Hand-over note after the visit to the gearbox builder

The customer supplies geared positioning axes to a large packaging machine manufacturer, who asks for a lower price every January. They want a synchronous servo motor with flange and pinion that bolts straight onto their gearbox: 6,000 a year. Our works cost must stay under 230 euros, tooling included.

**Ratings:** 2 Nm at standstill, 7.6 Nm peak, 3,000 rpm, endless in both directions, with frequent reversals. Their 400 V inverter gives 2.4 A continuously and 9.6 A at peak. It reads a two-pole resolver (7 V, 7 kHz, ratio 0.5) and a PTC winding thermistor. The bearings should last 20,000 h at rated torque without regreasing.

**Gearbox side, fixed:**
- Flange 120 mm across, centring bore 80 H7, and four M6 threads on a 100 mm circle. We may choose how the body stands to the threads.
- Pinion with 24 teeth, normal module 1, 20° pressure angle, 25° right-hand helix. It is 15 mm wide and starts 16.5 mm in front of the flange face.
- The driven wheel is no wider than the pinion, and the space between it and our flange is free. Nothing may reach more than 38 mm in front of the flange face.
- Gear oil splashes against our front end.

**Room behind the flange:** at most 220 mm long and 85 mm above the axis. Mass at most 4.5 kg, because the axis travels on a gantry.

**Connections:** the machine's wires end on terminals inside the motor. Power enters by an M20 x 1.5 gland with a 24 mm hexagon, signals by M16 x 1.5, both from the same side. Machines are hosed down, so IP65.

**Later:** some axes will need a holding brake. Keep 25 mm of length for it inside, so that the outside doesn't change. The present order has no brake.

Their fitters want to reach the terminals and the resolver without taking the motor off the gearbox.

---

**What the teeth do to the shaft**

The pinion's pitch diameter is 24 / cos 25° = 26.5 mm. At 7.6 Nm the teeth therefore carry 574 N tangentially, 574 x tan 25° = 268 N axially and 230 N radially. The axial force changes sides at every reversal, so one bearing has to hold the rotor both ways.

An integral pinion would save a fit. But its tips measure 28.5 mm, so seal and bearing could not pass over it from the front, and the rotor's larger seats block them from the rear. I make the pinion separate, in case-hardened 16MnCr5. It is pressed warm onto a 10 mm journal, with a 3 x 3 key and a circlip.

The shaft is 42CrMo4. Its weakest loaded section is the keyed root of that journal, 8.3 mm behind the middle of the teeth. Tooth forces and the axial force's lever bend it with 7.2 Nm, and 7.2 Nm / 80 mm³ is about 90 MPa. Torsion makes it 117 MPa, and a notch factor of 3 about 350. In reversed bending this steel, tempered to 1,000 MPa, bears some 500.

The front bearing is a 6202 with its middle 29.5 mm behind the teeth's; the rear one is a 6201, 144 mm further back. At peak they carry about 755 N and 140 N radially. Shoulders, circlips and a selected shim fix the front one. The rear one slides against a wave washer, so heat can't jam the shaft.

The front shield is cast iron. An aluminium seat would open by 35 x 11.5e-6 x 60 K = 0.024 mm more than the bearing, just where the load reverses. Iron costs mass, but 4.5 kg allows it. I sand cast it, with a pocket round the seal's nose and a recess behind the bearing to take weight out. The body is a 73 mm square, and the flange holes face its flats. On the diagonals the chamfered corners reach 46 mm from the axis, and an M6 head on the 50 mm radius would hit them.

**Torque from 2.4 A**

I need 2 / 2.4 = 0.83 Nm per ampere. An overlapped winding would have heads of about 20 mm. Tooth coils end 8.5 mm beyond the stack, so less wire heats the motor without making torque, and more of the 220 mm is left for the brake. So I take nine teeth with one coil each, and six poles.

The stack is 60 mm long: 120 laminations of 0.5 mm M400-50A, with a 38 mm bore. I expect a peak of 0.99 T in the gap, or 0.75 mWb a pole. With 3 x 82 turns a phase, 1,000 rpm gives 4.44 x 50 x 246 x 0.866 x 0.75 mWb = 35.5 V. Between lines, after the magnet rows' offset and the stacking factor, about 57 V remain. That is 57 x √3 / 104.7 = 0.94 Nm/A cold. Magnets at 90 °C lose about 8%, which leaves 0.87. A 50 mm stack would need 98 turns and fill about 63% of the slot's room with copper, against 53% now; that is too tight for a winding needle.

The magnets are NdFeB arcs in two rows, thick in the middle and thin at the edges. Nine slots and six poles cog every 20°, so the rows stand 10° apart. Both rows use the same sintered core with its keyway 5° off a pole, one core turned end for end. One press tool serves both, which suits the price. A glass fibre band holds the magnets and leaves a gap of 0.45 mm.

PET film lines the slots, stands between the phases and closes the slot mouths. Moulded PPS caps cover the ends of the teeth. The liners overhang the stack by 3 mm, so a creepage path from coil to iron is at least that long. A PPS ring with four channels separates the links of the three phases and the thermistors.

**One profile, two shields**

A die-cast housing 129 mm long would need about 1° of draft, and so 2.3 mm more wall at one end that boring then removes. An extruded 6063-T6 profile needs no draft, and the four holes for the tie screws come with it. It also needs the cheaper die, so the price decides for it.

The housing is shrunk on the stack with 0.1 mm of interference. The mean hoop stress is 0.1 / 66 x 70,000 = 106 MPa, and in the 3.5 mm wall that makes about 11 MPa of pressure. When 80 K warmer, at least 0.02 mm remains. At a friction of 0.1 that still holds over 80 Nm. The bore steps from 66 to 65 mm behind the stack, so one holding cuts the seats of stator and both shields.

Four M4 tie screws, 140 mm long, clamp the housing between the shields. Eight short screws would mean tapping both ends of every housing. At 2.2 Nm each tie pulls about 2.75 kN, and friction in the joint passes some 40 Nm. They lie outside the O-rings, so copper washers seal their heads.

The rear shield, cover, terminal box and lid are die cast in A380. At 6,000 a year the dies pay, because bosses, ribs and pockets all form in one shot. The rear bearing's seat carries only 140 N / (32 x 10) mm² = 0.4 MPa, so aluminium is good enough there.

**Oil, water and wires**

A spring-loaded 14 x 35 x 7 lip seal faces the gearbox, with a dished flinger in front to throw off the splash. O-rings seal both ends of the housing. Cover, box and lid have flat NBR gaskets between metal stops, which limit the squeeze to a quarter and also carry the earth.

Power and signals rise through separate 12 mm openings in the housing, each under its own grommet. Three phase leads go to a spring cage block that faces the M20 entry. The resolver's jacketed cable and the thermistor leads go to a twelve-pole strip facing the M16 bay. An earth lead joins the PE terminal to a bare boss.

**Putting it together**

The wound and impregnated stator slides into the housing at 200 °C, clocked by a dowel. Its leads are drawn up from the open rear end, then the rear shield closes it. Rotor and front shield go in together from the front, and the ties are tightened. The pinion is pressed on while the shaft's bare rear end stands on an anvil, so the bearings take none of that force. The resolver follows. Its stator is turned to zero under three clamps, then box, cover and lid close the motor.

In service the resolver is reached under the cover and the terminals under the lid, with the motor in place. A new lip seal means taking the motor off and pulling the pinion.

**Check against the brief**

- Standstill torque 2 Nm: missed for now, because it rests on heat that the gearbox's builder hasn't agreed to take. The current gives 0.87 x 2.4 = 2.1 Nm warm, so 2 Nm take 2.3 A, and the heat decides whether they last. At 3.9 ohm a phase, 3 x 2.3² x 3.9 = 62 W is lost with the winding cold, and 87 W at 120 °C, where a phase has 5.5 ohm. The body sheds roughly 0.05 m² x 12 x 60 K = 36 W, so the gearbox has to take the other 51 W. That has to be settled with its builder and then tested on the gearbox. If he can't allow it, a stack longer than 60 mm, grown into the spare length, has to be worked out before release; the model doesn't have it. That costs money, brings the mass so close to 4.5 kg that a sample must be weighed, and still leaves the gearbox about half of the 51 W, which its builder then has to accept.
- Peak 7.6 Nm: not shown yet; I estimate about 7.7 with warm magnets. With 79 turns a coil, I estimate 7.5 Nm after saturation, about 1% too little. The 82 turns give 7.5 x 82 / 79 = 7.8 Nm, less some 0.1 for deeper saturation. They fill 53% of the slot's room, which a trial winding has to prove before release. The margin is thin and rests on an estimate, so the peak must also be measured with warm magnets. If it falls short, the stack has to grow.
- 3,000 rpm: met at 2.4 A; the back EMF is 57 x 3 = 171 V and the hot winding's resistance takes 23 V, which leaves half of the 400 V supply for its inductance. At 9.6 A resistance takes 91 V, so peak torque at full speed has to be worked out with the inductance.
- Bearing life: met for fatigue. With the wave washer's 54 N, the front bearing's equivalent load at rated torque is about 0.35 kN, and (7.8 / 0.35)³ million turns is about 60,000 h. Grease life isn't shown: it has to be worked out from the bearings' temperature in a heat run, then tested.
- Length 220 mm: met, 198.5. Height 85 mm: met, 77.2 over the lid screws. Front reach 38 mm: met, 34.5.
- Mass 4.5 kg: met by estimate, 4.0.
- Gearbox flange, pinion and cable entries: met as given. The flange has no seal groove, so its joint needs sealing paste.
- Access to terminals and resolver: met.
- Resolver and thermistor: met; two poles, 7 V, 7 kHz, ratio 0.5, and PTC beads.
- Brake bay 25 mm: met in length, 32 mm. Leads cross its upper side and would have to be rerouted, on a path to be worked out before release.
- IP65 and splashing gear oil: to be tested.
- 230 euros: not costed; that is due before the dies are ordered, tooling included. The extruded housing, the cast shapes and the shared rotor core serve it.

Three weak spots remain. I estimate a peak of 150 MPa in the wall of the shrunk housing, against a yield of at least 170, and the edge of the dowel's hole will yield locally. That hole has to move off the middle of the flat, into thicker wall. PET film ages faster than the class F wire near the thermistors' 150 °C trip, as it is only class B (130 °C). A class F film such as PEN has to take its place. The pinion's flanks are only barrel polished after hardening, so distortion may be heard; if a run on the gearbox shows it, they have to be ground.

design.py (build123d, millimetres) builds the pieces and their assembly, and ends with product, the parts list, where each made piece names the folder of its shop programs. Its other words: bodies: what moves as one, the first standing still; joins: how the copies of a body hold; joints: a tree, each at 0 in the pose drawn; flexible: thin and springy; cables: drawn only; order: each copy with the way it comes from, and how far; show: about six seconds of the product at work; stands: false if it is held, hung or bolted down; mounted: what a wall, door or bench holds; part_of: the larger machine; in_place: wound, tied or threaded where it sits; yearly: how many are made in a year; spec: the ratings, loads, sizes and flows of such a product; drives: what moves each axis. Part 1 of 2:

FILE: design.py
"""Synchronous servo motor, frame 56 L, with resolver, terminal box, gearbox flange and helical pinion.

Round pieces are built about their own Z, which runs along the motor from the pinion to the cover; their Y is up.
"""
from math import acos, atan, cos, degrees, hypot, pi, radians, sin, tan

from build123d import *


# ---- Body. Stations (_X) are measured from the flange face toward the cover.
BODY, BODY_CORNER, BODY_EDGE_R = 73, 7.5, 2
FLANGE_D, FLANGE_T, FLANGE_EDGE, NECK_FILLET, SAND_DRAFT = 120, 8, 0.5, 2.5, 1
FLANGE_PCD, FLANGE_HOLE = 100, 6.6  # gearbox flange 120, for four M6
HOUSING_X, HOUSING_L, SHIELD_L, COVER_L, COVER_EDGE_R = 19, 129, 31, 19.5, 2.5
AXIS_HEIGHT = FLANGE_D / 2
SHIELD_X = HOUSING_X + HOUSING_L
LEAD_IN = 0.5  # chamfer on bores, spigots and shaft steps
SQUEEZE = 0.75  # what is left of a gasket's thickness, in NBR of 50 Shore A, when its joint seats on metal

# ---- Threads: pitch, tap drill, clearance hole
M3, M4 = 3, 4
PITCH = {M3: 0.5, M4: 0.7}
TAP_DRILL = {M3: 2.5, M4: 3.3}
CLEARANCE = {M3: 3.4, M4: 4.5}
DRILL_POINT = 140

# ---- Flange shield
CENTRING_D, CENTRING_H = 80, 3  # 80 j6 spigot of the gearbox flange
NOSE_D, NOSE_H, NOSE_DRAFT = 45, 10, 4
OIL_POCKET_D, OIL_POCKET_FLOOR, CAST_FILLET = 69, 6, 3
RECESS_D, RECESS_FLOOR, FRONT_SHOULDER_D = 57, 15, 30
SPIGOT_PLAY, SPIGOT_L = 0.04, 6  # f7, on both shields
O_RING_BORE, REAR_O_RING_BORE, O_RING_CORD, O_RING_LEAD_IN = 63, 62, 1.5, 1.5
O_GROOVE_DEPTH, O_GROOVE_W, O_GROOVE_AT = 1.2, 2.15, 2.8  # from the housing's bore; middle of the groove from the joint face
TIE_AT, TIE_L, TIE_TAP, TIE_HOLE = 27, 140, 11, 5  # four M4 tie screws on the diagonals, 7.2 deep in 8.9 of full thread
TIE_SHANK, TIE_THREAD_L, CAP_HEAD, CAP_SOCKET = 3.55, 16, (7, 4), (3, 2.2)  # head as ISO 4762
SEALING_WASHER, TIE_SEAT, TIE_SEAT_D = (4.2, 8, 1), 2.8, 8.5  # DIN 7603 A, on a spot face

# ---- Bearings, rings and seal: bore, outside, width
FRONT_BEARING, REAR_BEARING = (15, 35, 11), (12, 32, 10)  # 6202-2Z and 6201-2Z
INNER_RING_WALL = 3.2
BORE_CLIP = (37, 31, 1.5)  # DIN 472 35: groove, free edge, thickness
SHAFT_CLIP = (14.3, 18.6, 1)  # DIN 471 15
PINION_CLIP = (9.6, 13.2, 1)  # DIN 471 10
BORE_GROOVE_W, SHAFT_GROOVE_W = 1.6, 1.1
LIP_SEAL = (14, 35, 7)  # DIN 3760 A
SHIM = (25, 34.9, 0.3)  # DIN 988 25 x 35, chosen from 0.1 to 0.5 so that the front bearing has no end play
WAVE_WASHER, WAVE_GAP = (26.5, 31.5, 0.4), 1.5
WAVE_PRELOAD = 0.3  # it is 2.5 high when free and presses with 54 N; only 0.3 of that 1.0 is drawn
BORE_CLIP_X = -SHIM[2] - BORE_CLIP[2]

# ---- Housing: its bore steps down toward the rear, so that one holding cuts the seats of the stator and of both shields
STATOR_SEAT_D, REAR_SEAT_D, EXTRUDED_BORE = 66, 65, 64  # H6
SHRINK_FIT = 0.1  # shrunk on at 200 C; 0.08 at the least when cold, and 0.02 of that is left 80 K warmer
POWER_WAY, SIGNAL_WAY, LEAD_WAY_D = (116.5, 12), (134.5, 0), 12  # station and offset of the two openings for the leads
STATOR_PIN_X, STATOR_PIN, STATOR_NOTCH = 78, (3, 5), (3.1, 1.8)  # dowel ISO 2338 that clocks the stack, under the box
STATOR_PIN_HOLE = 2.98
SPIGOT_D, O_GROOVE_D = STATOR_SEAT_D - SPIGOT_PLAY, STATOR_SEAT_D - 2 * O_GROOVE_DEPTH
REAR_SPIGOT_D, REAR_O_GROOVE_D = REAR_SEAT_D - SPIGOT_PLAY, REAR_SEAT_D - 2 * O_GROOVE_DEPTH

# ---- Stator: nine teeth, one coil on each. For 400 V, every path from a coil to the stack is 3 long or more.
STACK_X, LAMINATIONS, LAMINATION_T = 37, 120, 0.5
STATOR_BORE, SLOTS = 38, 9
TOOTH_W, SLOT_MOUTH, SLOT_LIP, SLOT_LIP_R = 7, 2.4, 20.6, 0.5
SLOT_BOTTOM, SLOT_R = 28.3, 2  # flat with round corners, which leaves iron for the yoke and room for the coils
LINER_T, LINER_OVERHANG, WEDGE_W, WEDGE_T = 0.25, 3, 6.8, 0.5
SEPARATOR_T, SEPARATOR_PLAY = 0.5, 0.05
INSULATOR_D, INSULATOR_BORE, INSULATOR_T, INSULATOR_H, WIRE_BEND_R = 62.6, 38.4, 1.2, 10, 1.5
CAP_BRIDGE_W = 9  # solid rim of the insulator behind each slot
COIL_FROM, COIL_TO, COIL_GAP, COIL_HEAD, COIL_R = 21.5, 27.5, 0.7, 4, 3
THERMISTOR, THERMISTOR_COILS = (2.4, 3, 4.5), (3, 4, 5)  # on one coil of each phase
CHANNEL_FROM, CHANNEL_PITCH, CHANNEL_W, CHANNEL_H = 21.7, 2.6, 1.7, 2.5  # connection ring: U, V, W and thermistors
WIRE_END_ANGLE, WINDOW_ANGLE, RING_LUG = 5, 24, (2.5, 2)  # ends of a coil, and the window that they rise through
STATOR_D = STATOR_SEAT_D + SHRINK_FIT
STACK_L = LAMINATIONS * LAMINATION_T
LINER_L = STACK_L + 2 * LINER_OVERHANG
CAP_H = LINER_OVERHANG + WIRE_BEND_R
SEPARATOR_L = STACK_L + 2 * INSULATOR_H - 1
SEPARATOR_W = SLOT_BOTTOM - SLOT_LIP - 2 * LINER_T - WEDGE_T - SEPARATOR_PLAY
SLOT_PITCH = 360 / SLOTS
CAP_X = STACK_X + STACK_L + CAP_H
WINDING_END_X = CAP_X + COIL_HEAD
RING_X = STACK_X + STACK_L + INSULATOR_H
CHANNELS = [CHANNEL_FROM + k * CHANNEL_PITCH for k in range(4)]
STAR_COILS = range(SLOTS - 3, SLOTS)

# ---- Rotor: six poles in two rows, half a cogging period apart
POLES, ROW_OFFSET = 6, 10
CORE_D, CORE_BORE, CORE_RIB_W, CORE_RIB_H, CORE_LIP_D, CORE_LIP_L = 30, 20, 1.5, 0.8, 32, 1.5
CORE_KEY, CORE_KEYWAY_TO = (3, 3, 36), 11.4  # DIN 6885 A 3 x 3 x 36, which clocks both cores
MAGNET_CROWN, MAGNET_EDGE, MAGNET_SPAN, BAND_T = 3.3, 1.1, 53, 0.25
CORE_L = STACK_L / 2
STACK_MIDDLE = STACK_X + CORE_L
CORES_FROM, CORES_TO = STACK_X - CORE_LIP_L, STACK_X + STACK_L + CORE_LIP_L

# ---- Pinion, right hand
MODULE, TEETH, HELIX, PRESSURE_ANGLE = 1, 24, 25, 20
PINION_X, PINION_PHASE = -31.5, -3
PINION_W, PINION_BORE, BACKLASH, PINION_CLIP_PLAY, TOOTH_CHAMFER = 15, 10, 0.06, 0.1, 0.4
KEY, KEY_X, KEYWAY_TO = (3, 3, 16), -22, 6.4  # DIN 6885 A 3 x 3 x 16, which runs through the pinion and the flinger
KEY_SEAT_DEPTH = {2: 1.2, 3: 1.8}  # DIN 6885, by the key's width
FLINGER_D, FLINGER_T, FLINGER_BORE, FLINGER_NOTCH, FLINGER_DISH = 30, 0.8, 10.1, 3.1, 2
FLINGER_CONE, FLINGER_BEND_R = (9, 12.5), 2.4
PITCH_D = MODULE * TEETH / cos(radians(HELIX))
TIP_D, ROOT_D = PITCH_D + 2 * MODULE, PITCH_D - 2.5 * MODULE

# ---- Rear shield, from its joint face
DIE_WALL, DIE_FILLET, SHIELD_DRAFT, CORE_DRAFT = 3, 1, 0.5, 2
SPIGOT_BORE, BEARING_HUB_D, BEARING_HUB_H, POCKET_FLOOR = 59.5, 39, 5, 8
SHIELD_HOLE_D, RESOLVER_RELIEF_D, RESOLVER_FLOOR, RESOLVER_HUB_D = 26, 33, 16, 42.5
RIB_T, POCKET_R, BOSS_D = 2, 2.2, {M3: 6, M4: 7.5}
RIM_W = 3.5  # wall of shield and cover at their joint
GROMMET_AT, GROMMET_BEAD, GROMMET = 26.2, 0.7, (3.4, 5, 6.6, 1)  # bore, hole, flange and its thickness
RESOLVER, RESOLVER_GAP_D = (9.525, 37, 16), 21  # frameless size 15 with a 3/8 inch bore
RESOLVER_KEY, RESOLVER_KEYWAY_TO, RESOLVER_NOTCH = (2, 2, 8), 5.8, (3, 2, 1)  # DIN 6885 A 2 x 2 x 8; notches for a pin spanner
CLAMP_AT, CLAMP_ANGLES, CLAMP_TAP = 22, (30, 150, 270), 6.5
CLAMP_D, CLAMP_T, CLAMP_HEEL_FROM, CLAMP_HEEL = 10, 2.5, 2.5, 1.8
CLAMP_LUG, HEEL_STEP_W, HEEL_PLAY = 3, 6, 0.1  # each boss runs out under its clamp's heel, and is stepped so that this can't turn
SOCKET, SOCKET_BELOW, SOCKET_ABOVE, SOCKET_FLANGE_T, SOCKET_EARS = (10, 7), 10, 4, 3, (9, 20.5)  # above the grommet
CONNECTOR, CONNECTOR_IN, CONNECTOR_OUT, CONNECTOR_KEY, CONNECTOR_BARB = (7.8, 4.8), 8, 5, (1.2, 0.5), (3, 0.5, 1.5)
CONTACT_PITCH = 2
SPACER_D, SPACER_BORE = 15.5, 9.6
REAR_BEARING_X = SHIELD_X + POCKET_FLOOR - WAVE_GAP - REAR_BEARING[2]
RESOLVER_X = SHIELD_X + RESOLVER_FLOOR
RESOLVER_END_X = RESOLVER_X + RESOLVER[2]
SPACER_X = REAR_BEARING_X + REAR_BEARING[2]
SPACER_L = RESOLVER_X - SPACER_X
SHIELD_END_X = SHIELD_X + SHIELD_L
HEEL_STEP_AT = CLAMP_AT + CLAMP_HEEL_FROM - HEEL_PLAY + HEEL_STEP_W / 2
HEEL_STEP_DEPTH = CLAMP_HEEL - (RESOLVER_END_X - SHIELD_END_X)
SOCKET_SCREWS = [(way * SOCKET_EARS[0], SOCKET_EARS[1]) for way in (-1, 1)]

# ---- Cover: its lip seats on the shield, and the gasket lies in a recess inside the lip
COVER_DRAFT, COVER_SEAM = 1.2, 0.4
COVER_GASKET_T, COVER_LIP, COVER_RECESS_R = 1.5, 1, 7.5
COVER_WALL, COVER_SEAT, COVER_WELL_D, COVER_BOSS_D = 2.5, 4, 7.8, 12
COVER_SCREWS, SHORT_SCREW_L, SHORT_TAP = (34, 59), 10, 7.4
GASKET_BAND, GASKET_INSET = 3.3, 0.2
COVER_RECESS = SQUEEZE * COVER_GASKET_T
RATING_PLATE, RATING_PLATE_R = (27, 56, 1), 2

# ---- Shaft: (diameter, station at which it ends)
K5, CORE_FIT, PINION_FIT, SLIDE_FIT = 0.01, 0.02, 0.02, -0.02  # on the shaft's diameter, k5 at its upper limit
SHAFT_FROM, SHAFT_TO, TRACK_TO = -34.5, 195, -3
NECK_D, COLLAR_D, COLLAR_L, TAIL_D = 19.5, 24, 4, 17
NUT_THREAD, NUT_PITCH, THREAD_RELIEF = 8, 1, (6.5, 2)
FLATS_AF, FLATS_L, FLATS_R = 6, 5, 1.5  # for a spanner, to hold the shaft against the nut
GRIND_RELIEF, CENTRE_HOLE_D = (0.25, 1.5), 3
JOURNAL_TO = PINION_X + PINION_W + FLINGER_T
SHAFT_STEPS = [
    (PINION_BORE + PINION_FIT, JOURNAL_TO),
    (LIP_SEAL[0], TRACK_TO),
    (FRONT_BEARING[0] + K5, FRONT_BEARING[2]),
    (NECK_D, CORES_FROM),
    (CORE_BORE + CORE_FIT, CORES_TO),
    (COLLAR_D, CORES_TO + COLLAR_L),
    (TAIL_D, REAR_BEARING_X),
    (REAR_BEARING[0] + K5, SPACER_X - LEAD_IN),
    (RESOLVER[0] + SLIDE_FIT, RESOLVER_END_X - THREAD_RELIEF[1]),
    (NUT_THREAD, SHAFT_TO),
]
SHAFT_GROOVES = [  # diameter, front edge, width
    (PINION_CLIP[0], PINION_X - PINION_CLIP_PLAY - SHAFT_GROOVE_W, SHAFT_GROOVE_W),
    (SHAFT_CLIP[0], -SHAFT_GROOVE_W, SHAFT_GROOVE_W),
    (FRONT_BEARING[0] - 2 * GRIND_RELIEF[0], FRONT_BEARING[2] - GRIND_RELIEF[1], GRIND_RELIEF[1]),
    (CORE_BORE - 2 * GRIND_RELIEF[0], CORES_TO - GRIND_RELIEF[1], GRIND_RELIEF[1]),
    (REAR_BEARING[0] - 2 * GRIND_RELIEF[0], REAR_BEARING_X, GRIND_RELIEF[1]),
    (THREAD_RELIEF[0], RESOLVER_END_X - THREAD_RELIEF[1], THREAD_RELIEF[1]),
]
KEY_SEATS = [  # key, station of its middle, diameter of its seat; all in one line, so that the resolver is clocked to the magnets
    (KEY, KEY_X, PINION_BORE),
    (CORE_KEY, STACK_MIDDLE, CORE_BORE),
    (RESOLVER_KEY, RESOLVER_X + RESOLVER_KEY[2] / 2 + 1, RESOLVER[0]),
]

# ---- Terminal box, from the middle of its underside
BOX_X, BOX, BOX_H, BOX_DRAFT, BOX_CORNER_R, BOX_EDGE_R = 104.5, (84, 68), 32, 2, 2, 1.5
ENTRY_Z, ENTRY_PITCH = 16.2, 1.5
POWER_ENTRY, SIGNAL_ENTRY = (-22.2, 20, 29), (5.5, 16, 22.5)  # place, thread M x 1.5, spot face
POWER_PLUG, SIGNAL_PLUG = (24, 4.6), (21, 4.6)  # head and its height
POWER_PLUG_TURN, SIGNAL_PLUG_TURN, PLUG_CROSS, PLUG_RIM = 66, 30, (7.5, 6, 1.3, 2.5), 2.4
PLUG_THREAD_L, PLUG_SEAL_T = 7, 0.6
ENTRY_WALL, ENTRY_SPOT_DEPTH, LID_POST_R = 5.5, 0.2, 5.3
BOX_GASKET_T, BOX_PLINTH, BOX_PLINTH_R, BOX_SCREWS = 2, (75, 50), 4, (66, 42)  # the gasket lies on a milled ledge round the plinth
BOX_FOOT, BOX_FOOT_D, BOX_SEAT, BOX_SEAT_D = 0.8, 7.5, 2.7, 8.5  # faced feet under the screws, and their bare spot faces
LEAD_GROMMET = (6, 9, 12, 1.5)
TERMINAL_Z, TERMINAL_FOOT, SMALL_SCREW_L, TERMINAL_TAP = 11, 3, 8, 6
POWER_BLOCK_AT, POWER_BLOCK, POWER_POLES, POWER_PITCH, POWER_SCREWS = (-18.5, 3.5), (28, 18), 4, 6, 30
POWER_BLOCK_TURN = -90  # its entries face the M20 thread
STRIP_AT, STRIP, STRIP_POLES, STRIP_PITCH, STRIP_SCREWS = (19.5, 1), (9, 11), 12, 3.5, 49  # the machine's side faces the M16 bay
WIRE_ENTRY_Z, WIRE_DEPTH, POWER_WIRE, SIGNAL_WIRE = 6, 3, 3.4, 2.2  # entries of the terminals
EARTH_AT, EARTH_Z = (7.5, 24.5), 15
LUG_L, LUG_T, LUG_BARREL = 12, 0.8, (2.3, 3.9, 5)  # DIN 46234 4-2.5
WASHER, LOCK_WASHER = (4.3, 9, 0.8), (4.1, 7.6, 0.9)  # ISO 7089 M4 and DIN 127 B 4
BOX_LEDGE = SQUEEZE * BOX_GASKET_T - BOX_FOOT
BOX_Z = AXIS_HEIGHT + BODY / 2 + BOX_FOOT
ENTRY_Y = ENTRY_SPOT_DEPTH - BOX[1] / 2  # the spot faces are shallowest at the foot of the leaning wall
BOX_TOP = tuple(side + 2 * BOX_H * tan(radians(BOX_DRAFT)) for side in BOX)
BOX_GROMMETS = [(x - BOX_X, y) for x, y in (POWER_WAY, SIGNAL_WAY)]
TERMINAL_SCREWS = [*[(POWER_BLOCK_AT[0] + way * POWER_SCREWS / 2, POWER_BLOCK_AT[1]) for way in (-1, 1)],
                   *[(STRIP_AT[0], STRIP_AT[1] + way * STRIP_SCREWS / 2) for way in (-1, 1)]]

# ---- Lid, from its gasket face
LID, LID_T, LID_END_R, LID_EDGE_R, LID_DRAFT = (91, 75), 2.8, 2.5, 0.6, 3
CROWN_L, CROWN_H, CROWN_R = 64.5, 2.8, 1.5
SKIRT_T, END_SKIRT_H, SIDE_SKIRT_H, SIDE_SKIRT_L = 1.8, 4.5, 3.2, 83
LID_SCREWS, LID_SCREW_L = (79, 62), 12
LID_WASHER = (4.3, 8, 0.5)  # ISO 7092 M4
LID_GASKET_T, LID_STOP_R, LID_HOLLOW, LID_TAP = 2, 3.2, (58, 62), 9
LID_Z = BOX_Z + BOX_H + SQUEEZE * LID_GASKET_T


def slope(angle):
    return tan(radians(angle))


def polar(radius, angle):
    return radius * cos(radians(angle)), radius * sin(radians(angle))


def corners(length, width):
    return [(sx * length / 2, sy * width / 2) for sx, sy in ((1, 1), (-1, 1), (-1, -1), (1, -1))]


def outline(points, plane=Plane.XY):
    """A closed outline through points; a third number rounds that corner."""
    with BuildSketch(plane) as sketch:
        with BuildLine():
            Polyline(*[point[:2] for point in points], close=True)
        make_face()
        for x, y, radius in (point for point in points if len(point) == 3):
            fillet(sketch.vertices().sort_by_distance((x, y, 0))[0], radius)
    return sketch.sketch


def half_section(points):
    """The half section (radius, z) of a round feature."""
    return outline(points, Plane.XZ)


def ring_section(bore, outside, start, end):
    return half_section([(bore / 2, start), (outside / 2, start), (outside / 2, end), (bore / 2, end)])


def chamfered_ring(bore, outside, length, edge):
    r0, r1 = bore / 2, outside / 2
    return half_section([(r0, edge), (r0 + edge, 0), (r1 - edge, 0), (r1, edge),
                         (r1, length - edge), (r1 - edge, length), (r0 + edge, length), (r0, length - edge)])


def body_corners(inset=0.0, radius=BODY_EDGE_R):
    """The chamfered square of the body, drawn in by inset."""
    flat, end = BODY / 2 - inset, BODY / 2 - BODY_CORNER - inset * slope(22.5)
    quarter = [(flat, end), (end, flat)]
    return [(*turned(point, angle), radius) for angle in (0, 90, 180, 270) for point in quarter]


def turned(point, angle):
    x, y = polar(1, angle)
    return point[0] * x - point[1] * y, point[0] * y + point[1] * x


def drill_depth(size, tap_depth):
    return tap_depth + 1.6 * PITCH[size]


def tapped_hole(size, tap_depth):
    """A blind tapped hole that goes down from z = 0, with its tap drill and the drill's point."""
    core, depth = TAP_DRILL[size] / 2, drill_depth(size, tap_depth)
    with BuildPart(mode=Mode.PRIVATE) as hole:
        revolve(half_section([(0, 0), (size / 2, 0), (size / 2, -tap_depth), (core, -tap_depth), (core, -depth),
                              (0, -depth - core / slope(DRILL_POINT / 2))]), Axis.Z)
    return hole.part


def at_height(part, z):
    return part.edges().filter_by(lambda edge: abs(edge.bounding_box().min.Z - z) + abs(edge.bounding_box().max.Z - z) < 1e-3)


# ---------------------------------------------------------------- frame

def make_flange_shield():
    bore, end = FRONT_BEARING[1] / 2, HOUSING_X + SPIGOT_L
    neck_l = HOUSING_X - FLANGE_T
    with BuildPart() as shield:
        Cylinder(FLANGE_D / 2, FLANGE_T, align=(Align.CENTER, Align.CENTER, Align.MIN))
        chamfer(shield.edges().filter_by(GeomType.CIRCLE), FLANGE_EDGE)
        neck = outline(body_corners(-neck_l * slope(SAND_DRAFT)), Plane.XY.offset(FLANGE_T))
        extrude(neck, neck_l, taper=SAND_DRAFT)
        fillet(at_height(shield, FLANGE_T).filter_by(lambda edge: edge.length < BODY), NECK_FILLET)
        # centring spigot for the gearbox, and the spigot for the housing with its O-ring groove
        revolve(half_section([(0, 0), (CENTRING_D / 2, 0), (CENTRING_D / 2, LEAD_IN - CENTRING_H),
                              (CENTRING_D / 2 - LEAD_IN, -CENTRING_H), (0, -CENTRING_H)]), Axis.Z)
        revolve(half_section([(0, HOUSING_X), (SPIGOT_D / 2, HOUSING_X), (SPIGOT_D / 2, end - LEAD_IN),
                              (SPIGOT_D / 2 - LEAD_IN, end), (0, end)]), Axis.Z)
        groove = HOUSING_X + O_GROOVE_AT - O_GROOVE_W / 2
        revolve(ring_section(O_GROOVE_D, STATOR_SEAT_D, groove, groove + O_GROOVE_W), Axis.Z, mode=Mode.SUBTRACT)
        # nose for the lip seal, the oil pocket round it, and the recess for the winding head
        Cylinder(NOSE_D / 2 + 2, NOSE_H, align=(Align.CENTER, Align.CENTER, Align.MAX))
        revolve(half_section(oil_pocket()), Axis.Z, mode=Mode.SUBTRACT)
        revolve(half_section(winding_recess()), Axis.Z, mode=Mode.SUBTRACT)
        # one bore takes seal, circlip and bearing
        revolve(half_section([(0, -NOSE_H), (bore + LEAD_IN, -NOSE_H), (bore, LEAD_IN - NOSE_H), (bore, FRONT_BEARING[2]),
                              (FRONT_SHOULDER_D / 2, FRONT_BEARING[2]), (FRONT_SHOULDER_D / 2, end), (0, end)]), Axis.Z, mode=Mode.SUBTRACT)
        revolve(ring_section(FRONT_SHOULDER_D, BORE_CLIP[0], BORE_CLIP_X, BORE_CLIP_X + BORE_GROOVE_W), Axis.Z, mode=Mode.SUBTRACT)
        with PolarLocations(FLANGE_PCD / 2, 4):
            Hole(FLANGE_HOLE / 2)
        with Locations(*[(x, y, HOUSING_X) for x, y in corners(2 * TIE_AT, 2 * TIE_AT)]):
            add(tapped_hole(M4, TIE_TAP), mode=Mode.SUBTRACT)
    return shield.part


def oil_pocket(above=0.0):
    """The cast ring pocket between the nose and the centring spigot."""
    lean, top = slope(NOSE_DRAFT), -NOSE_H - above
    return [(NOSE_D / 2 - above * lean, top), (NOSE_D / 2 + (NOSE_H + OIL_POCKET_FLOOR) * lean, OIL_POCKET_FLOOR, CAST_FILLET),
            (OIL_POCKET_D / 2 - (CENTRING_H + OIL_POCKET_FLOOR) * lean, OIL_POCKET_FLOOR, CAST_FILLET),
            (OIL_POCKET_D / 2 + (-top - CENTRING_H) * lean, top)]


def winding_recess(above=0.0):
    lean, end = slope(NOSE_DRAFT), HOUSING_X + SPIGOT_L
    return [(0, end + above), (RECESS_D / 2 + above * lean, end + above),
            (RECESS_D / 2 - (end - RECESS_FLOOR) * lean, RECESS_FLOOR, CAST_FILLET), (0, RECESS_FLOOR)]


def make_housing():
    seat, shoulder = STATOR_SEAT_D / 2, STACK_X + STACK_L - HOUSING_X
    rear = REAR_SEAT_D / 2
    top = Plane((0, BODY / 2, 0), x_dir=(0, 0, 1), z_dir=(0, 1, 0))
    with BuildPart() as housing:
        with BuildSketch():
            add(outline(body_corners()))
            Circle(EXTRUDED_BORE / 2, mode=Mode.SUBTRACT)
            with GridLocations(2 * TIE_AT, 2 * TIE_AT, 2, 2):
                Circle(TIE_HOLE / 2, mode=Mode.SUBTRACT)
        extrude(amount=HOUSING_L)
        # one stepped bore for the stator and both spigots, with lead-ins for the O-rings
        revolve(half_section([(0, 0), (seat + LEAD_IN, 0), (seat, O_RING_LEAD_IN), (seat, shoulder), (rear, shoulder),
                              (rear, HOUSING_L - O_RING_LEAD_IN), (rear + LEAD_IN, HOUSING_L), (0, HOUSING_L)]), Axis.Z, mode=Mode.SUBTRACT)
        with Locations(top), Locations(*[(x - HOUSING_X, y) for x, y in (POWER_WAY, SIGNAL_WAY)]):
            Hole(LEAD_WAY_D / 2, BODY / 4)
        with Locations(top), Locations((STATOR_PIN_X - HOUSING_X, 0)):
            Hole(STATOR_PIN_HOLE / 2, BODY / 4)
        with Locations(top), Locations((BOX_X - HOUSING_X, 0)), GridLocations(*BOX_SCREWS, 2, 2):
            add(tapped_hole(M4, SHORT_TAP), mode=Mode.SUBTRACT)
    return housing.part


def cover_posts(radius):
    """The four posts for the cover screws, each run out into its wall."""
    with BuildSketch() as posts:
        for x, y in corners(*COVER_SCREWS):
            with Locations((x, y * 1.2)):
                SlotCenterToCenter(abs(y) * 0.4, 2 * radius, rotation=90)
    return posts.sketch


def rounded(sketch, radius):
    """The sketch with its outer corners rounded."""
    with BuildSketch() as result:
        for face in sketch.faces():
            add(offset(offset(face, -radius, mode=Mode.PRIVATE), radius, mode=Mode.PRIVATE))
    return result.sketch


def cored_pocket(mouth, depth, draft):
    """What a die's core leaves hollow: it narrows by its draft, and its floor is filleted."""
    with BuildPart() as pocket:
        extrude(mouth, abs(depth), dir=(0, 0, depth / abs(depth)), taper=draft)
        fillet(pocket.edges().group_by(Axis.Z)[0 if depth < 0 else -1], DIE_FILLET)
    return pocket.part


def shield_pockets(top):
    """The three cored pockets round the resolver's hub, between ribs and screw posts."""
    with BuildSketch() as mouths:
        add(outline(body_corners(RIM_W, radius=4)))
        Circle(RESOLVER_HUB_D / 2, mode=Mode.SUBTRACT)
        add(cover_posts(BOSS_D[M4] / 2), mode=Mode.SUBTRACT)
        for angle in CLAMP_ANGLES:
            Rectangle(BODY, RIB_T, rotation=angle, align=(Align.MIN, Align.CENTER), mode=Mode.SUBTRACT)
            with Locations(polar(CLAMP_AT + CLAMP_LUG / 2, angle)):
                SlotCenterToCenter(CLAMP_LUG, BOSS_D[M3], rotation=angle, mode=Mode.SUBTRACT)
        with Locations(*SOCKET_SCREWS):
            Circle(BOSS_D[M3] / 2, mode=Mode.SUBTRACT)
    return [cored_pocket(Pos(0, 0, top) * mouth, DIE_WALL - top, CORE_DRAFT) for mouth in rounded(mouths.sketch, POCKET_R).faces()]


def shield_front():
    """From the end of the spigot over the web to the hub of the bearing, as cast."""
    lean = slope(2 * CORE_DRAFT)
    return [(SPIGOT_BORE / 2 + SPIGOT_L * lean, -SPIGOT_L), (SPIGOT_BORE / 2, 0, DIE_FILLET),
            (BEARING_HUB_D / 2 + BEARING_HUB_H * lean, 0, DIE_FILLET), (BEARING_HUB_D / 2, -BEARING_HUB_H), (0, -BEARING_HUB_H)]


def make_rear_shield():
    pocket, seat, spigot = REAR_BEARING[1] / 2, RESOLVER[1] / 2, REAR_SPIGOT_D / 2
    with BuildPart() as shield:
        extrude(outline(body_corners()), SHIELD_L, taper=SHIELD_DRAFT)
        add(shield_pockets(SHIELD_L), mode=Mode.SUBTRACT)
        # spigot with its O-ring groove, and the hub of the bearing
        revolve(half_section([(0, 1), (spigot, 1), (spigot, LEAD_IN - SPIGOT_L), (spigot - LEAD_IN, -SPIGOT_L), *shield_front()]), Axis.Z)
        groove = -O_GROOVE_AT - O_GROOVE_W / 2
        revolve(ring_section(REAR_O_GROOVE_D, STATOR_SEAT_D, groove, groove + O_GROOVE_W), Axis.Z, mode=Mode.SUBTRACT)
        # bearing pocket and resolver seat
        revolve(half_section([(0, -BEARING_HUB_H), (pocket + LEAD_IN, -BEARING_HUB_H), (pocket, LEAD_IN - BEARING_HUB_H),
                              (pocket, POCKET_FLOOR), (SHIELD_HOLE_D / 2, POCKET_FLOOR), (SHIELD_HOLE_D / 2, POCKET_FLOOR + DIE_WALL),
                              (RESOLVER_RELIEF_D / 2, POCKET_FLOOR + DIE_WALL), (RESOLVER_RELIEF_D / 2, RESOLVER_FLOOR),
                              (seat, RESOLVER_FLOOR), (seat, SHIELD_L - LEAD_IN), (seat + LEAD_IN, SHIELD_L), (0, SHIELD_L)]),
                Axis.Z, mode=Mode.SUBTRACT)
        with Locations((0, 0, SHIELD_L)):
            with GridLocations(2 * TIE_AT, 2 * TIE_AT, 2, 2):
                CounterBoreHole(CLEARANCE[M4] / 2, TIE_SEAT_D / 2, SHIELD_L - TIE_SEAT)
            with Locations((0, GROMMET_AT)):
                Hole(GROMMET[1] / 2)
            with GridLocations(*COVER_SCREWS, 2, 2):
                add(tapped_hole(M4, SHORT_TAP), mode=Mode.SUBTRACT)
            with Locations(*[polar(CLAMP_AT, angle) for angle in CLAMP_ANGLES], *SOCKET_SCREWS):
                add(tapped_hole(M3, CLAMP_TAP), mode=Mode.SUBTRACT)
            with PolarLocations(HEEL_STEP_AT, len(CLAMP_ANGLES), CLAMP_ANGLES[0]):
                Box(HEEL_STEP_W, CLAMP_D, 2 * HEEL_STEP_DEPTH, mode=Mode.SUBTRACT)
    return shield.part


def cover_casting(stock=0.0):
    """The cover without its recess; with stock, as it leaves the die."""
    with BuildSketch() as mouth:
        add(outline(body_corners(RIM_W, radius=4)))
        add(cover_posts(COVER_BOSS_D / 2), mode=Mode.SUBTRACT)
    with BuildPart() as cover:
        rim = body_corners(-stock * slope(COVER_DRAFT), radius=COVER_EDGE_R + 1)
        extrude(outline(rim, Plane.XY.offset(-stock)), COVER_L + stock, taper=COVER_DRAFT)
        fillet(at_height(cover, COVER_L), COVER_EDGE_R)
        pocket = Pos(0, 0, -stock) * rounded(mouth.sketch, POCKET_R)
        add(cored_pocket(pocket, COVER_L + stock - COVER_WALL, CORE_DRAFT + 0.5), mode=Mode.SUBTRACT)
        # cored wells for the screw heads
        with GridLocations(*COVER_SCREWS, 2, 2):
            add(screw_well(stock), mode=Mode.SUBTRACT)
    return cover.part


def make_cover():
    with BuildPart() as cover:
        add(cover_casting())
        chamfer(cover.faces().sort_by(Axis.Z)[0].outer_wire().edges(), COVER_SEAM)
        extrude(outline(body_corners(COVER_LIP, COVER_RECESS_R)), COVER_RECESS, mode=Mode.SUBTRACT)
    return cover.part


def screw_well(stock):
    hole, well, lean = CLEARANCE[M4] / 2, COVER_WELL_D / 2, slope(CORE_DRAFT + 1)
    with BuildPart() as core:
        revolve(half_section([(0, -stock), (hole - stock * 2 * lean, -stock), (hole + COVER_SEAT * 2 * lean, COVER_SEAT), (well, COVER_SEAT, 0.4),
                              (well + (COVER_L - COVER_SEAT) * lean, COVER_L), (0, COVER_L)]), Axis.Z)
    return core.part


def corner_posts(radius):
    """Four posts round the lid screws, each run out into its corner."""
    with BuildSketch() as posts:
        for x, y in corners(*LID_SCREWS):
            with Locations((x * (1 + 10 / abs(x)), y * (1 + 10 / abs(y)))):
                RectangleRounded(20 + 2 * radius, 20 + 2 * radius, radius)
    return posts.sketch


def floor_boss(size, top, stock=0.0):
    lean = slope(2 * CORE_DRAFT)
    root = BOSS_D[size] / 2 + (top - DIE_WALL) * lean
    with BuildPart() as boss:
        revolve(half_section([(0, 1), (root + 1.5, 1), (root + 1.5, DIE_WALL), (root, DIE_WALL, DIE_FILLET),
                              (BOSS_D[size] / 2 - stock * lean, top + stock), (0, top + stock)]), Axis.Z)
    return boss.part


def box_casting(stock=0.0):
    """The terminal box without its holes; with stock, as it leaves the die."""
    height = BOX_H + stock
    flare = height * slope(BOX_DRAFT)
    with BuildSketch() as mouth:
        with Locations((0, (ENTRY_WALL - DIE_WALL) / 2)):
            Rectangle(BOX_TOP[0] - 2 * DIE_WALL, BOX_TOP[1] - DIE_WALL - ENTRY_WALL)
        add(corner_posts(LID_POST_R), mode=Mode.SUBTRACT)
    with BuildPart() as box:
        with BuildSketch(Plane.XY.offset(height)):
            RectangleRounded(BOX[0] + 2 * flare, BOX[1] + 2 * flare, BOX_CORNER_R + flare)
        extrude(amount=-height, taper=BOX_DRAFT)
        fillet(at_height(box, 0), BOX_EDGE_R)
        add(cored_pocket(Pos(0, 0, height) * rounded(mouth.sketch, POCKET_R), DIE_WALL - height, CORE_DRAFT), mode=Mode.SUBTRACT)
        # the feet stand on the housing: they earth it, and set how far the gasket is squeezed
        with GridLocations(*BOX_SCREWS, 2, 2):
            Cone(BOX_FOOT_D / 2 - (BOX_FOOT + stock) / 8, BOX_FOOT_D / 2, BOX_FOOT + stock, align=(Align.CENTER, Align.CENTER, Align.MAX))
        # bosses for the terminals and the earth screw
        with Locations(*TERMINAL_SCREWS):
            add(floor_boss(M3, TERMINAL_Z))
        with Locations(EARTH_AT):
            add(floor_boss(M4, EARTH_Z, stock))
    return box.part


def make_terminal_box():
    with BuildPart() as box:
        add(box_casting())
        # ledge for the gasket, cut in one holding with the feet
        with BuildSketch():
            Rectangle(*BOX_TOP)
            RectangleRounded(*BOX_PLINTH, BOX_PLINTH_R, mode=Mode.SUBTRACT)
        extrude(amount=BOX_LEDGE, mode=Mode.SUBTRACT)
        with Locations(*[(x, y, TERMINAL_Z) for x, y in TERMINAL_SCREWS]):
            add(tapped_hole(M3, TERMINAL_TAP), mode=Mode.SUBTRACT)
        with Locations((*EARTH_AT, EARTH_Z)):
            add(tapped_hole(M4, SHORT_TAP), mode=Mode.SUBTRACT)
        with Locations((0, 0, DIE_WALL)):
            with GridLocations(*BOX_SCREWS, 2, 2):
                CounterBoreHole(CLEARANCE[M4] / 2, BOX_SEAT_D / 2, DIE_WALL - BOX_SEAT, 2 * DIE_WALL)
            with Locations(*BOX_GROMMETS):
                Hole(LEAD_GROMMET[1] / 2, 2 * DIE_WALL)
        with Locations((0, 0, BOX_H)), GridLocations(*LID_SCREWS, 2, 2):
            add(tapped_hole(M4, LID_TAP), mode=Mode.SUBTRACT)
        # cable entries M20 x 1.5 and M16 x 1.5, EN 60423
        for x, thread, spot in (POWER_ENTRY, SIGNAL_ENTRY):
            with Locations(Plane((x, ENTRY_Y, ENTRY_Z), z_dir=(0, -1, 0))):
                Cylinder(spot / 2, ENTRY_WALL, align=(Align.CENTER, Align.CENTER, Align.MIN), mode=Mode.SUBTRACT)
                Cylinder(thread / 2, ENTRY_WALL + 1, align=(Align.CENTER, Align.CENTER, Align.MAX), mode=Mode.SUBTRACT)
    return box.part


def mirrored(half):
    """A whole outline from its right half."""
    return half + [(-point[0], *point[1:]) for point in reversed(half)]


def make_lid():
    lean, top = slope(LID_DRAFT), LID_T + CROWN_H
    x, y = LID[0] / 2, LID[1] / 2
    inner = 1.5 * lean
    along = mirrored([(x - SKIRT_T, 0, 0.5), (x - SKIRT_T + END_SKIRT_H * inner, -END_SKIRT_H), (x - END_SKIRT_H * lean, -END_SKIRT_H),
                      (x, 0), (x - LID_T * lean, LID_T, LID_END_R), (CROWN_L / 2, LID_T, DIE_FILLET),
                      (CROWN_L / 2 - CROWN_H * 2 * lean, top, CROWN_R)])
    across = mirrored([(y - END_SKIRT_H * lean, -END_SKIRT_H), (y, 0), (y - top * lean, top)])
    skirt = [(y - 2 * SKIRT_T, 0.5), (y - 2 * SKIRT_T, 0), (y - SKIRT_T, 0, 0.5), (y - SKIRT_T + SIDE_SKIRT_H * inner, -SIDE_SKIRT_H),
             (y - SIDE_SKIRT_H * lean, -SIDE_SKIRT_H, 1), (y, 0), (y - SKIRT_T, 0.5)]
    skirt_ends = mirrored([(SIDE_SKIRT_L / 2 - END_SKIRT_H * 2 * inner, -END_SKIRT_H), (SIDE_SKIRT_L / 2 + 2 * inner, 1)])
    with BuildPart(mode=Mode.PRIVATE) as skirts:
        extrude(outline(skirt, Plane.YZ), x, both=True)
        extrude(outline(skirt_ends, Plane.XZ), LID[1], dir=(0, 1, 0), mode=Mode.INTERSECT)
        mirror(about=Plane.XZ)
    with BuildSketch(Plane.XY) as stops:
        Rectangle(LID[0] - 2 * SKIRT_T + 1, LID[1] - 2 * SKIRT_T + 1)
        add(corner_posts(LID_STOP_R), mode=Mode.INTERSECT)
    with BuildPart() as lid:
        extrude(outline(along, Plane.XZ), y, both=True)
        extrude(outline(across, Plane.YZ.offset(-x)), LID[0], dir=(1, 0, 0), mode=Mode.INTERSECT)
        fillet(lid.edges().filter_by(lambda edge: abs(edge.center().Y) > y - 1 and edge.center().Z > LID_T - 0.01), LID_EDGE_R)
        add(skirts.part)
        # the corner stops set how far the gasket is squeezed
        extrude(stops.sketch, -SQUEEZE * LID_GASKET_T, taper=2 * LID_DRAFT)
        with BuildSketch() as hollow:
            RectangleRounded(*LID_HOLLOW, 4)
        add(cored_pocket(hollow.sketch, CROWN_H, 2 * LID_DRAFT), mode=Mode.SUBTRACT)
        with Locations((0, 0, -SQUEEZE * LID_GASKET_T)), GridLocations(*LID_SCREWS, 2, 2):
            Cone(CLEARANCE[M4] / 2 - 0.1, CLEARANCE[M4] / 2 + 0.3, LID_T + SQUEEZE * LID_GASKET_T,
                 align=(Align.CENTER, Align.CENTER, Align.MIN), mode=Mode.SUBTRACT)
    return lid.part


def make_cover_gasket():
    edge = COVER_LIP + GASKET_INSET
    with BuildSketch() as window:
        add(outline(body_corners(edge + GASKET_BAND, COVER_RECESS_R - GASKET_INSET - GASKET_BAND)))
        add(cover_posts(CLEARANCE[M4] / 2 + GASKET_BAND), mode=Mode.SUBTRACT)
    with BuildPart() as gasket:
        with BuildSketch():
            add(outline(body_corners(edge, COVER_RECESS_R - GASKET_INSET)))
            add(rounded(window.sketch, POCKET_R), mode=Mode.SUBTRACT)
            with GridLocations(*COVER_SCREWS, 2, 2):
                Circle(CLEARANCE[M4] / 2, mode=Mode.SUBTRACT)
        extrude(amount=COVER_GASKET_T)
    return gasket.part


def make_box_gasket():
    """A narrow frame round the plinth of the box."""
    with BuildPart() as gasket:
        with BuildSketch():
            for margin, mode in ((GASKET_INSET + GASKET_BAND, Mode.ADD), (GASKET_INSET, Mode.SUBTRACT)):
                RectangleRounded(BOX_PLINTH[0] + 2 * margin, BOX_PLINTH[1] + 2 * margin, BOX_PLINTH_R + margin, mode=mode)
        extrude(amount=BOX_GASKET_T)
    return gasket.part


def make_lid_gasket():
    notch = LID_STOP_R + GASKET_INSET
    with BuildSketch() as rim:
        Rectangle(*BOX_TOP)
        add(corner_posts(notch), mode=Mode.SUBTRACT)
    with BuildSketch() as window:
        Rectangle(BOX_TOP[0] - 2 * GASKET_BAND, BOX_TOP[1] - 2 * GASKET_BAND)
        add(corner_posts(notch + GASKET_BAND), mode=Mode.SUBTRACT)
    with BuildPart() as gasket:
        with BuildSketch():
            add(rounded(rim.sketch, 1))
            add(rounded(window.sketch, 1), mode=Mode.SUBTRACT)
        extrude(amount=LID_GASKET_T)
    return gasket.part


def make_rating_plate():
    with BuildPart() as plate:
        with BuildSketch():
            RectangleRounded(*RATING_PLATE[:2], RATING_PLATE_R)
        extrude(amount=RATING_PLATE[2])
    return plate.part


# ---------------------------------------------------------------- stator

def slot_flank(inset, x):
    """How far the flank of a slot that lies along +X stands from its middle at x, drawn in by inset."""
    half = SLOT_PITCH / 2
    return x * slope(half) - (TOOTH_W / 2 + inset) / cos(radians(half))


def slot_room(inset, start):
    """Both flanks and the flat bottom of a slot, from start outward, drawn in by inset."""
    bottom, radius = SLOT_BOTTOM - inset, SLOT_R - inset
    near, far = slot_flank(inset, start), slot_flank(inset, bottom)
    return outline([(start, -near), (bottom, -far, radius), (bottom, far, radius), (start, near)])


def behind_tips(inset):
    """The slot up to the underside of the tooth tips, drawn in by inset."""
    with BuildSketch() as room:
        add(slot_room(inset, SLOT_LIP + inset))
        fillet(room.vertices().group_by(Axis.X)[0], SLOT_LIP_R - inset)
    return room.sketch


def slot_section():
    with BuildSketch() as slot:
        add(behind_tips(0))
        with Locations((SLOT_LIP, 0)):
            Rectangle(2 * (SLOT_LIP - STATOR_BORE / 2 + 1), SLOT_MOUTH)
        fillet(slot.vertices().filter_by(lambda corner: abs(corner.X - SLOT_LIP) + abs(abs(corner.Y) - SLOT_MOUTH / 2) < 0.01), SLOT_LIP_R)
    return slot.sketch


def slots():
    """The nine slots; a tooth stands straight up."""
    with BuildSketch() as sketch:
        with PolarLocations(0, SLOTS, 90 + SLOT_PITCH / 2):
            add(slot_section())
    return sketch.sketch


def make_lamination():
    with BuildPart() as lamination:
        with BuildSketch():
            Circle(STATOR_D / 2)
            Circle(STATOR_BORE / 2, mode=Mode.SUBTRACT)
            add(slots(), mode=Mode.SUBTRACT)
            with Locations((0, STATOR_D / 2)):
                RectangleRounded(STATOR_NOTCH[0], 2 * STATOR_NOTCH[1], 0.3, mode=Mode.SUBTRACT)
        extrude(amount=LAMINATION_T)
    return lamination.part

def teeth_section(inset, bore, outside, first_tooth):
    """A ring of teeth without their tips, thickened by inset."""
    with BuildSketch() as teeth:
        Circle(outside / 2)
        Circle(bore / 2, mode=Mode.SUBTRACT)
        with PolarLocations(0, SLOTS, first_tooth + SLOT_PITCH / 2):
            add(slot_room(inset, CORE_D / 2), mode=Mode.SUBTRACT)
    return teeth.sketch


def capped_teeth(inset, height, first_tooth):
    """The teeth that the wire is wound on, with the edges that it bends over rounded."""
    with BuildPart() as teeth:
        extrude(teeth_section(inset, INSULATOR_BORE + INSULATOR_T, STATOR_D, first_tooth), height)
        fillet(at_height(teeth, height).filter_by(lambda edge: edge.geom_type == GeomType.LINE or edge.radius < SLOT_R + 0.01), WIRE_BEND_R)
    return teeth.part


def cap_hollows():
    """Each cap is cored from the stack's side."""
    with BuildSketch() as section:
        add(teeth_section(-INSULATOR_T, INSULATOR_BORE + 2 * INSULATOR_T, INSULATOR_D - 2 * INSULATOR_T, 90))
        # behind the slots, the rim is too narrow for a core
        with PolarLocations(SLOT_BOTTOM, SLOTS, 90 + SLOT_PITCH / 2):
            Rectangle(INSULATOR_D / 2 - SLOT_BOTTOM, CAP_BRIDGE_W, align=(Align.MIN, Align.CENTER), mode=Mode.SUBTRACT)
    with BuildPart() as hollows:
        extrude(rounded(section.sketch, INSULATOR_T / 2), LINER_OVERHANG, dir=(0, 0, 1), taper=1)
    return hollows.part


def make_end_insulator():
    wall, lean = INSULATOR_T, (INSULATOR_H - INSULATOR_T) * slope(0.8)
    with BuildPart() as insulator:
        # a cap on each tooth, which the liners lap for their whole overhang
        add(capped_teeth(0, CAP_H, 90))
        Cylinder((INSULATOR_D - wall) / 2, 2 * INSULATOR_H, mode=Mode.INTERSECT)
        # an inner and an outer wall keep the winding heads
        for r in (INSULATOR_BORE / 2, INSULATOR_D / 2 - wall):
            revolve(half_section([(r, 0), (r + wall, 0), (r + wall, wall), (r + wall - lean, INSULATOR_H), (r + lean, INSULATOR_H), (r, wall)]), Axis.Z)
        add(cap_hollows(), mode=Mode.SUBTRACT)
        with PolarLocations((INSULATOR_BORE + wall) / 2, SLOTS, 90 + SLOT_PITCH / 2):
            add(needle_gap(), mode=Mode.SUBTRACT)
    return insulator.part


def needle_gap():
    """The gap in the inner wall through which the winding needle passes."""
    with BuildPart() as gap:
        top = SLOT_MOUTH / 2 + INSULATOR_H * slope(1)
        extrude(outline(mirrored([(SLOT_MOUTH / 2, 0), (top, INSULATOR_H)]), Plane.YZ), INSULATOR_T, both=True)
    return gap.part


def make_slot_liner():
    """Its edges turn in under the tooth tips, where the wedge laps them."""
    with BuildPart() as liner:
        with BuildSketch():
            add(behind_tips(0))
            add(behind_tips(LINER_T), mode=Mode.SUBTRACT)
            with Locations((SLOT_LIP, 0)):
                Rectangle(4 * LINER_T, SLOT_MOUTH, mode=Mode.SUBTRACT)
        extrude(amount=LINER_L)
    return liner.part


def film_strip(length, width, thickness):
    with BuildPart() as strip:
        with BuildSketch():
            RectangleRounded(length, width, 1)
        extrude(amount=thickness)
    return strip.part


def make_slot_wedge():
    return film_strip(LINER_L, WEDGE_W, WEDGE_T)


def make_phase_separator():
    """Stands between the two coils of a slot, from the wedge to the slot's bottom and on past both winding heads."""
    return film_strip(SEPARATOR_L, SEPARATOR_W, SEPARATOR_T)


def make_coil():
    """82 turns round the tooth along +X, drawn as their envelope"""
    half = STACK_L / 2 + CAP_H
    lined = capped_teeth(LINER_T, half, 0)
    with BuildPart() as coil:
        for radius in (COIL_FROM, COIL_TO):
            with BuildSketch(Plane.YZ.offset(radius)):
                RectangleRounded(2 * (radius * slope(SLOT_PITCH / 2) - COIL_GAP), 2 * (half + COIL_HEAD), COIL_R)
        loft(ruled=True)
        # the heads reach no further out than the turns in the slots, so the separators cover them
        for side in (-1, 1):
            split(bisect_by=Plane.YZ.rotated((0, 0, side * SLOT_PITCH / 2)).offset(SLOT_BOTTOM - LINER_T), keep=Keep.BOTTOM)
        for turn in (0, 180):
            add(lined, rotation=(turn, 0, 0), mode=Mode.SUBTRACT)
    return coil.part


def tooth_angle(coil):
    return 90 + (coil - 1) * SLOT_PITCH


def make_connection_ring():
    """Each phase's links lie in a channel of their own; the star point takes the rest of the first, and the thermistors the fourth."""
    floor, top, lean = INSULATOR_T, INSULATOR_T + CHANNEL_H, CHANNEL_H * slope(1)
    windows = [*[(k % 3, k) for k in range(SLOTS)], *[(0, k) for k in STAR_COILS[1:]], *[(3, k) for k in THERMISTOR_COILS]]
    bore, rim, half = INSULATOR_BORE / 2, INSULATOR_D / 2, CHANNEL_W / 2
    with BuildPart() as ring:
        revolve(half_section([(bore, 0), (rim, 0), (rim - 2 * lean, top), (bore + 2 * lean, top)]), Axis.Z)
        for r in CHANNELS:
            revolve(half_section([(r - half + lean, floor), (r + half - lean, floor), (r + half, top), (r - half, top)]), Axis.Z, mode=Mode.SUBTRACT)
        for channel, coil in windows:
            r, start = CHANNELS[channel], tooth_angle(coil) - WINDOW_ANGLE / 2
            section = outline([(r - half + lean, 0), (r + half - lean, 0), (r + half - lean, floor), (r - half + lean, floor)],
                              Plane.XZ.rotated((0, 0, start)))
            revolve(section, Axis.Z, WINDOW_ANGLE, mode=Mode.SUBTRACT)
        # three lugs centre and clock it in the needle gaps of the end insulator
        with PolarLocations(bore + INSULATOR_T / 2, 3, 90 + SLOT_PITCH / 2):
            Box(INSULATOR_T, *RING_LUG, align=(Align.CENTER, Align.CENTER, Align.MAX))
    return ring.part


def make_thermistor():
    with BuildPart() as bead:
        Box(*THERMISTOR, align=(Align.CENTER, Align.CENTER, Align.MIN))
        fillet(bead.edges().filter_by(Axis.Z), 0.6)
    return bead.part


# ---------------------------------------------------------------- rotor

def shaft_contour(steps):
    """The shaft's half outline from front to rear, without its grooves; each outer corner has a lead-in."""
    radius = steps[0][0] / 2
    points = [(radius - LEAD_IN, SHAFT_FROM), (radius, SHAFT_FROM + LEAD_IN)]
    for (before, z), (after, _) in zip(steps, steps[1:]):
        low, high = sorted((before / 2, after / 2))
        shoulder = [(high - LEAD_IN, z)] if high - low > 1.2 * LEAD_IN else []
        step = [(low, z), *shoulder, (high, z + (LEAD_IN if after > before else -LEAD_IN))]
        points += step if after > before else step[::-1]
    return points + [(NUT_THREAD / 2, SHAFT_TO - 0.7), (NUT_THREAD / 2 - 0.7, SHAFT_TO)]


def make_shaft():
    centre = CENTRE_HOLE_D / 2
    with BuildPart() as shaft:
        revolve(half_section([(0, SHAFT_FROM + centre / slope(30)), (centre, SHAFT_FROM), *shaft_contour(SHAFT_STEPS),
                              (centre, SHAFT_TO), (0, SHAFT_TO - centre / slope(30))]), Axis.Z)
        for diameter, start, width in SHAFT_GROOVES:
            revolve(ring_section(diameter, COLLAR_D, start, start + width), Axis.Z, mode=Mode.SUBTRACT)
        for (width, _, length), x, diameter in KEY_SEATS:
            with BuildSketch(Plane((diameter / 2 - KEY_SEAT_DEPTH[width], 0, x), x_dir=(0, 0, 1), z_dir=(1, 0, 0))):
                SlotOverall(length, width)
            extrude(amount=COLLAR_D / 2, mode=Mode.SUBTRACT)
        with BuildSketch(Plane((0, 0, SHAFT_TO), x_dir=(0, 0, 1), z_dir=(1, 0, 0))):
            with GridLocations(0, FLATS_AF + NUT_THREAD, 1, 2):
                RectangleRounded(2 * FLATS_L, NUT_THREAD, FLATS_R)
        extrude(amount=NUT_THREAD, both=True, mode=Mode.SUBTRACT)
    return shaft.part


def core_section():
    """Ribs space the magnets. The poles stand half the rows' offset from the keyway, so a core turned end for end gives the other row."""
    with BuildSketch() as section:
        Circle(CORE_D / 2)
        with PolarLocations(CORE_D / 2, POLES, 180 / POLES + ROW_OFFSET / 2):
            RectangleRounded(2 * CORE_RIB_H, CORE_RIB_W, 0.3)
    return section.sketch


def core_keyway():
    with BuildSketch() as keyway:
        RectangleRounded(CORE_KEYWAY_TO, CORE_KEY[0], 0.2, align=(Align.MIN, Align.CENTER))
    return keyway.sketch


def make_rotor_core():
    bore, length = CORE_BORE / 2, CORE_L + CORE_LIP_L
    with BuildPart() as core:
        extrude(core_section(), CORE_L)
        # a lip at the outer end stops the magnets
        with Locations((0, 0, CORE_L)):
            Cylinder(CORE_LIP_D / 2, CORE_LIP_L, align=(Align.CENTER, Align.CENTER, Align.MIN))
        revolve(half_section([(0, 0), (bore + LEAD_IN, 0), (bore, LEAD_IN), (bore, length - LEAD_IN), (bore + LEAD_IN, length),
                              (0, length)]), Axis.Z, mode=Mode.SUBTRACT)
        extrude(core_keyway(), length, mode=Mode.SUBTRACT)
    return core.part


def magnet_section():
    """Thick at the crown and thin at the edges, against cogging."""
    seat, half = CORE_D / 2, MAGNET_SPAN / 2
    with BuildSketch() as section:
        with BuildLine():
            inner = ThreePointArc(polar(seat, -half), (seat, 0), polar(seat, half))
            crown = ThreePointArc(polar(seat + MAGNET_EDGE, -half), (seat + MAGNET_CROWN, 0), polar(seat + MAGNET_EDGE, half))
            Line(inner @ 0, crown @ 0)
            Line(inner @ 1, crown @ 1)
        make_face()
    return section.sketch


def make_magnet():
    with BuildPart() as magnet:
        extrude(magnet_section(), CORE_L, dir=(0, 0, 1))
    return magnet.part


def make_magnet_band():
    """Wound wet, so that it lies on the crowns and fills the valleys between them."""
    with BuildPart() as band:
        for row in range(2):
            with BuildSketch(Plane.XY.offset(row * CORE_L)):
                Circle(CORE_D / 2 + MAGNET_CROWN + BAND_T)
                Circle(CORE_D / 2 + MAGNET_EDGE + BAND_T, mode=Mode.SUBTRACT)
                with PolarLocations(0, POLES, row * ROW_OFFSET):
                    add(magnet_section(), mode=Mode.SUBTRACT)
            extrude(amount=CORE_L)
    return band.part


def pinion_section():
    """Involute teeth in the transverse plane, a tooth on +X."""
    pressure = atan(slope(PRESSURE_ANGLE) / cos(radians(HELIX)))
    base, root, tip = PITCH_D / 2 * cos(pressure), ROOT_D / 2, TIP_D / 2

    def half_tooth(radius):
        angle = acos(min(base / radius, 1))
        return degrees(pi / 2 / TEETH - BACKLASH / 2 / PITCH_D + tan(pressure) - pressure - tan(angle) + angle)

    radii = [base + (tip - base) * k / 4 for k in range(5)]
    with BuildSketch() as section:
        with BuildLine():
            for tooth in range(TEETH):
                middle, foot = tooth * 360 / TEETH, half_tooth(base) + 0.3
                for side in (-1, 1):
                    Spline(polar(root, middle + side * foot), *[polar(r, middle + side * half_tooth(r)) for r in radii])
                ThreePointArc(*[polar(tip, middle + side * half_tooth(tip)) for side in (-1, 0, 1)])
                ThreePointArc(*[polar(root, middle + a) for a in (foot, 180 / TEETH, 360 / TEETH - foot)])
        make_face()
    return section.sketch


def make_pinion():
    twist, bore = degrees(PINION_W * slope(HELIX) / (PITCH_D / 2)), PINION_BORE / 2
    with BuildPart() as pinion:
        add(Solid.extrude_linear_with_rotation(pinion_section().face(), (0, 0, 0), (0, 0, PINION_W), twist))
        revolve(half_section([(0, 0), (bore + LEAD_IN, 0), (bore, LEAD_IN), (bore, PINION_W - LEAD_IN), (bore + LEAD_IN, PINION_W),
                              (0, PINION_W)]), Axis.Z, mode=Mode.SUBTRACT)
        Box(KEYWAY_TO, KEY[0], PINION_W, align=(Align.MIN, Align.CENTER, Align.MIN), mode=Mode.SUBTRACT)
        # the tips are chamfered at both ends
        foot, reach = TIP_D / 2 - TOOTH_CHAMFER, 2 * TOOTH_CHAMFER
        for z, inward in ((0, 1), (PINION_W, -1)):
            revolve(half_section([(foot - reach, z - inward * reach), (foot + reach, z - inward * reach), (foot + reach, z + inward * reach)]),
                    Axis.Z, mode=Mode.SUBTRACT)
    return pinion.part


def flinger_faces(bore, rim):
    """Front and rear face of the dished disc, each from the bore outward."""
    (foot, top), t, bend = FLINGER_CONE, FLINGER_T, FLINGER_BEND_R
    shift = t * tan(atan(FLINGER_DISH / (top - foot)) / 2)
    return ([(bore, 0), (foot, 0, bend + t), (top, FLINGER_DISH, bend), (rim, FLINGER_DISH)],
            [(bore, t), (foot - shift, t, bend), (top - shift, FLINGER_DISH + t, bend + t), (rim, FLINGER_DISH + t)])


def flinger_notch():
    """The pinion's key drives the flinger by this notch in its bore."""
    side = FLINGER_NOTCH / 2
    return [(0, -side, 0.4), (KEYWAY_TO, -side, 0.4), (KEYWAY_TO, side, 0.4), (0, side, 0.4)]


def make_oil_flinger():
    front, rear = flinger_faces(FLINGER_BORE / 2, FLINGER_D / 2)
    with BuildPart() as flinger:
        revolve(half_section(front + rear[::-1]), Axis.Z)
        extrude(outline(flinger_notch()), FLINGER_T, both=True, mode=Mode.SUBTRACT)
    return flinger.part


def make_resolver_spacer():
    with BuildPart() as spacer:
        revolve(chamfered_ring(SPACER_BORE, SPACER_D, SPACER_L, LEAD_IN), Axis.Z)
    return spacer.part


# ---------------------------------------------------------------- bought parts

def make_inner_ring(bearing):
    bore, _, width = bearing
    with BuildPart() as ring:
        revolve(chamfered_ring(bore, bore + 2 * INNER_RING_WALL, width, 0.3), Axis.Z)
    return ring.part


def make_outer_ring(bearing):
    """With balls, cage and shields."""
    bore, outside, width = bearing
    with BuildPart() as ring:
        revolve(chamfered_ring(bore + 2 * INNER_RING_WALL + 0.1, outside, width, 0.3), Axis.Z)
        for start in (0, width - 0.4):
            revolve(ring_section(bore, outside - 6, start, start + 0.4), Axis.Z, mode=Mode.SUBTRACT)
    return ring.part
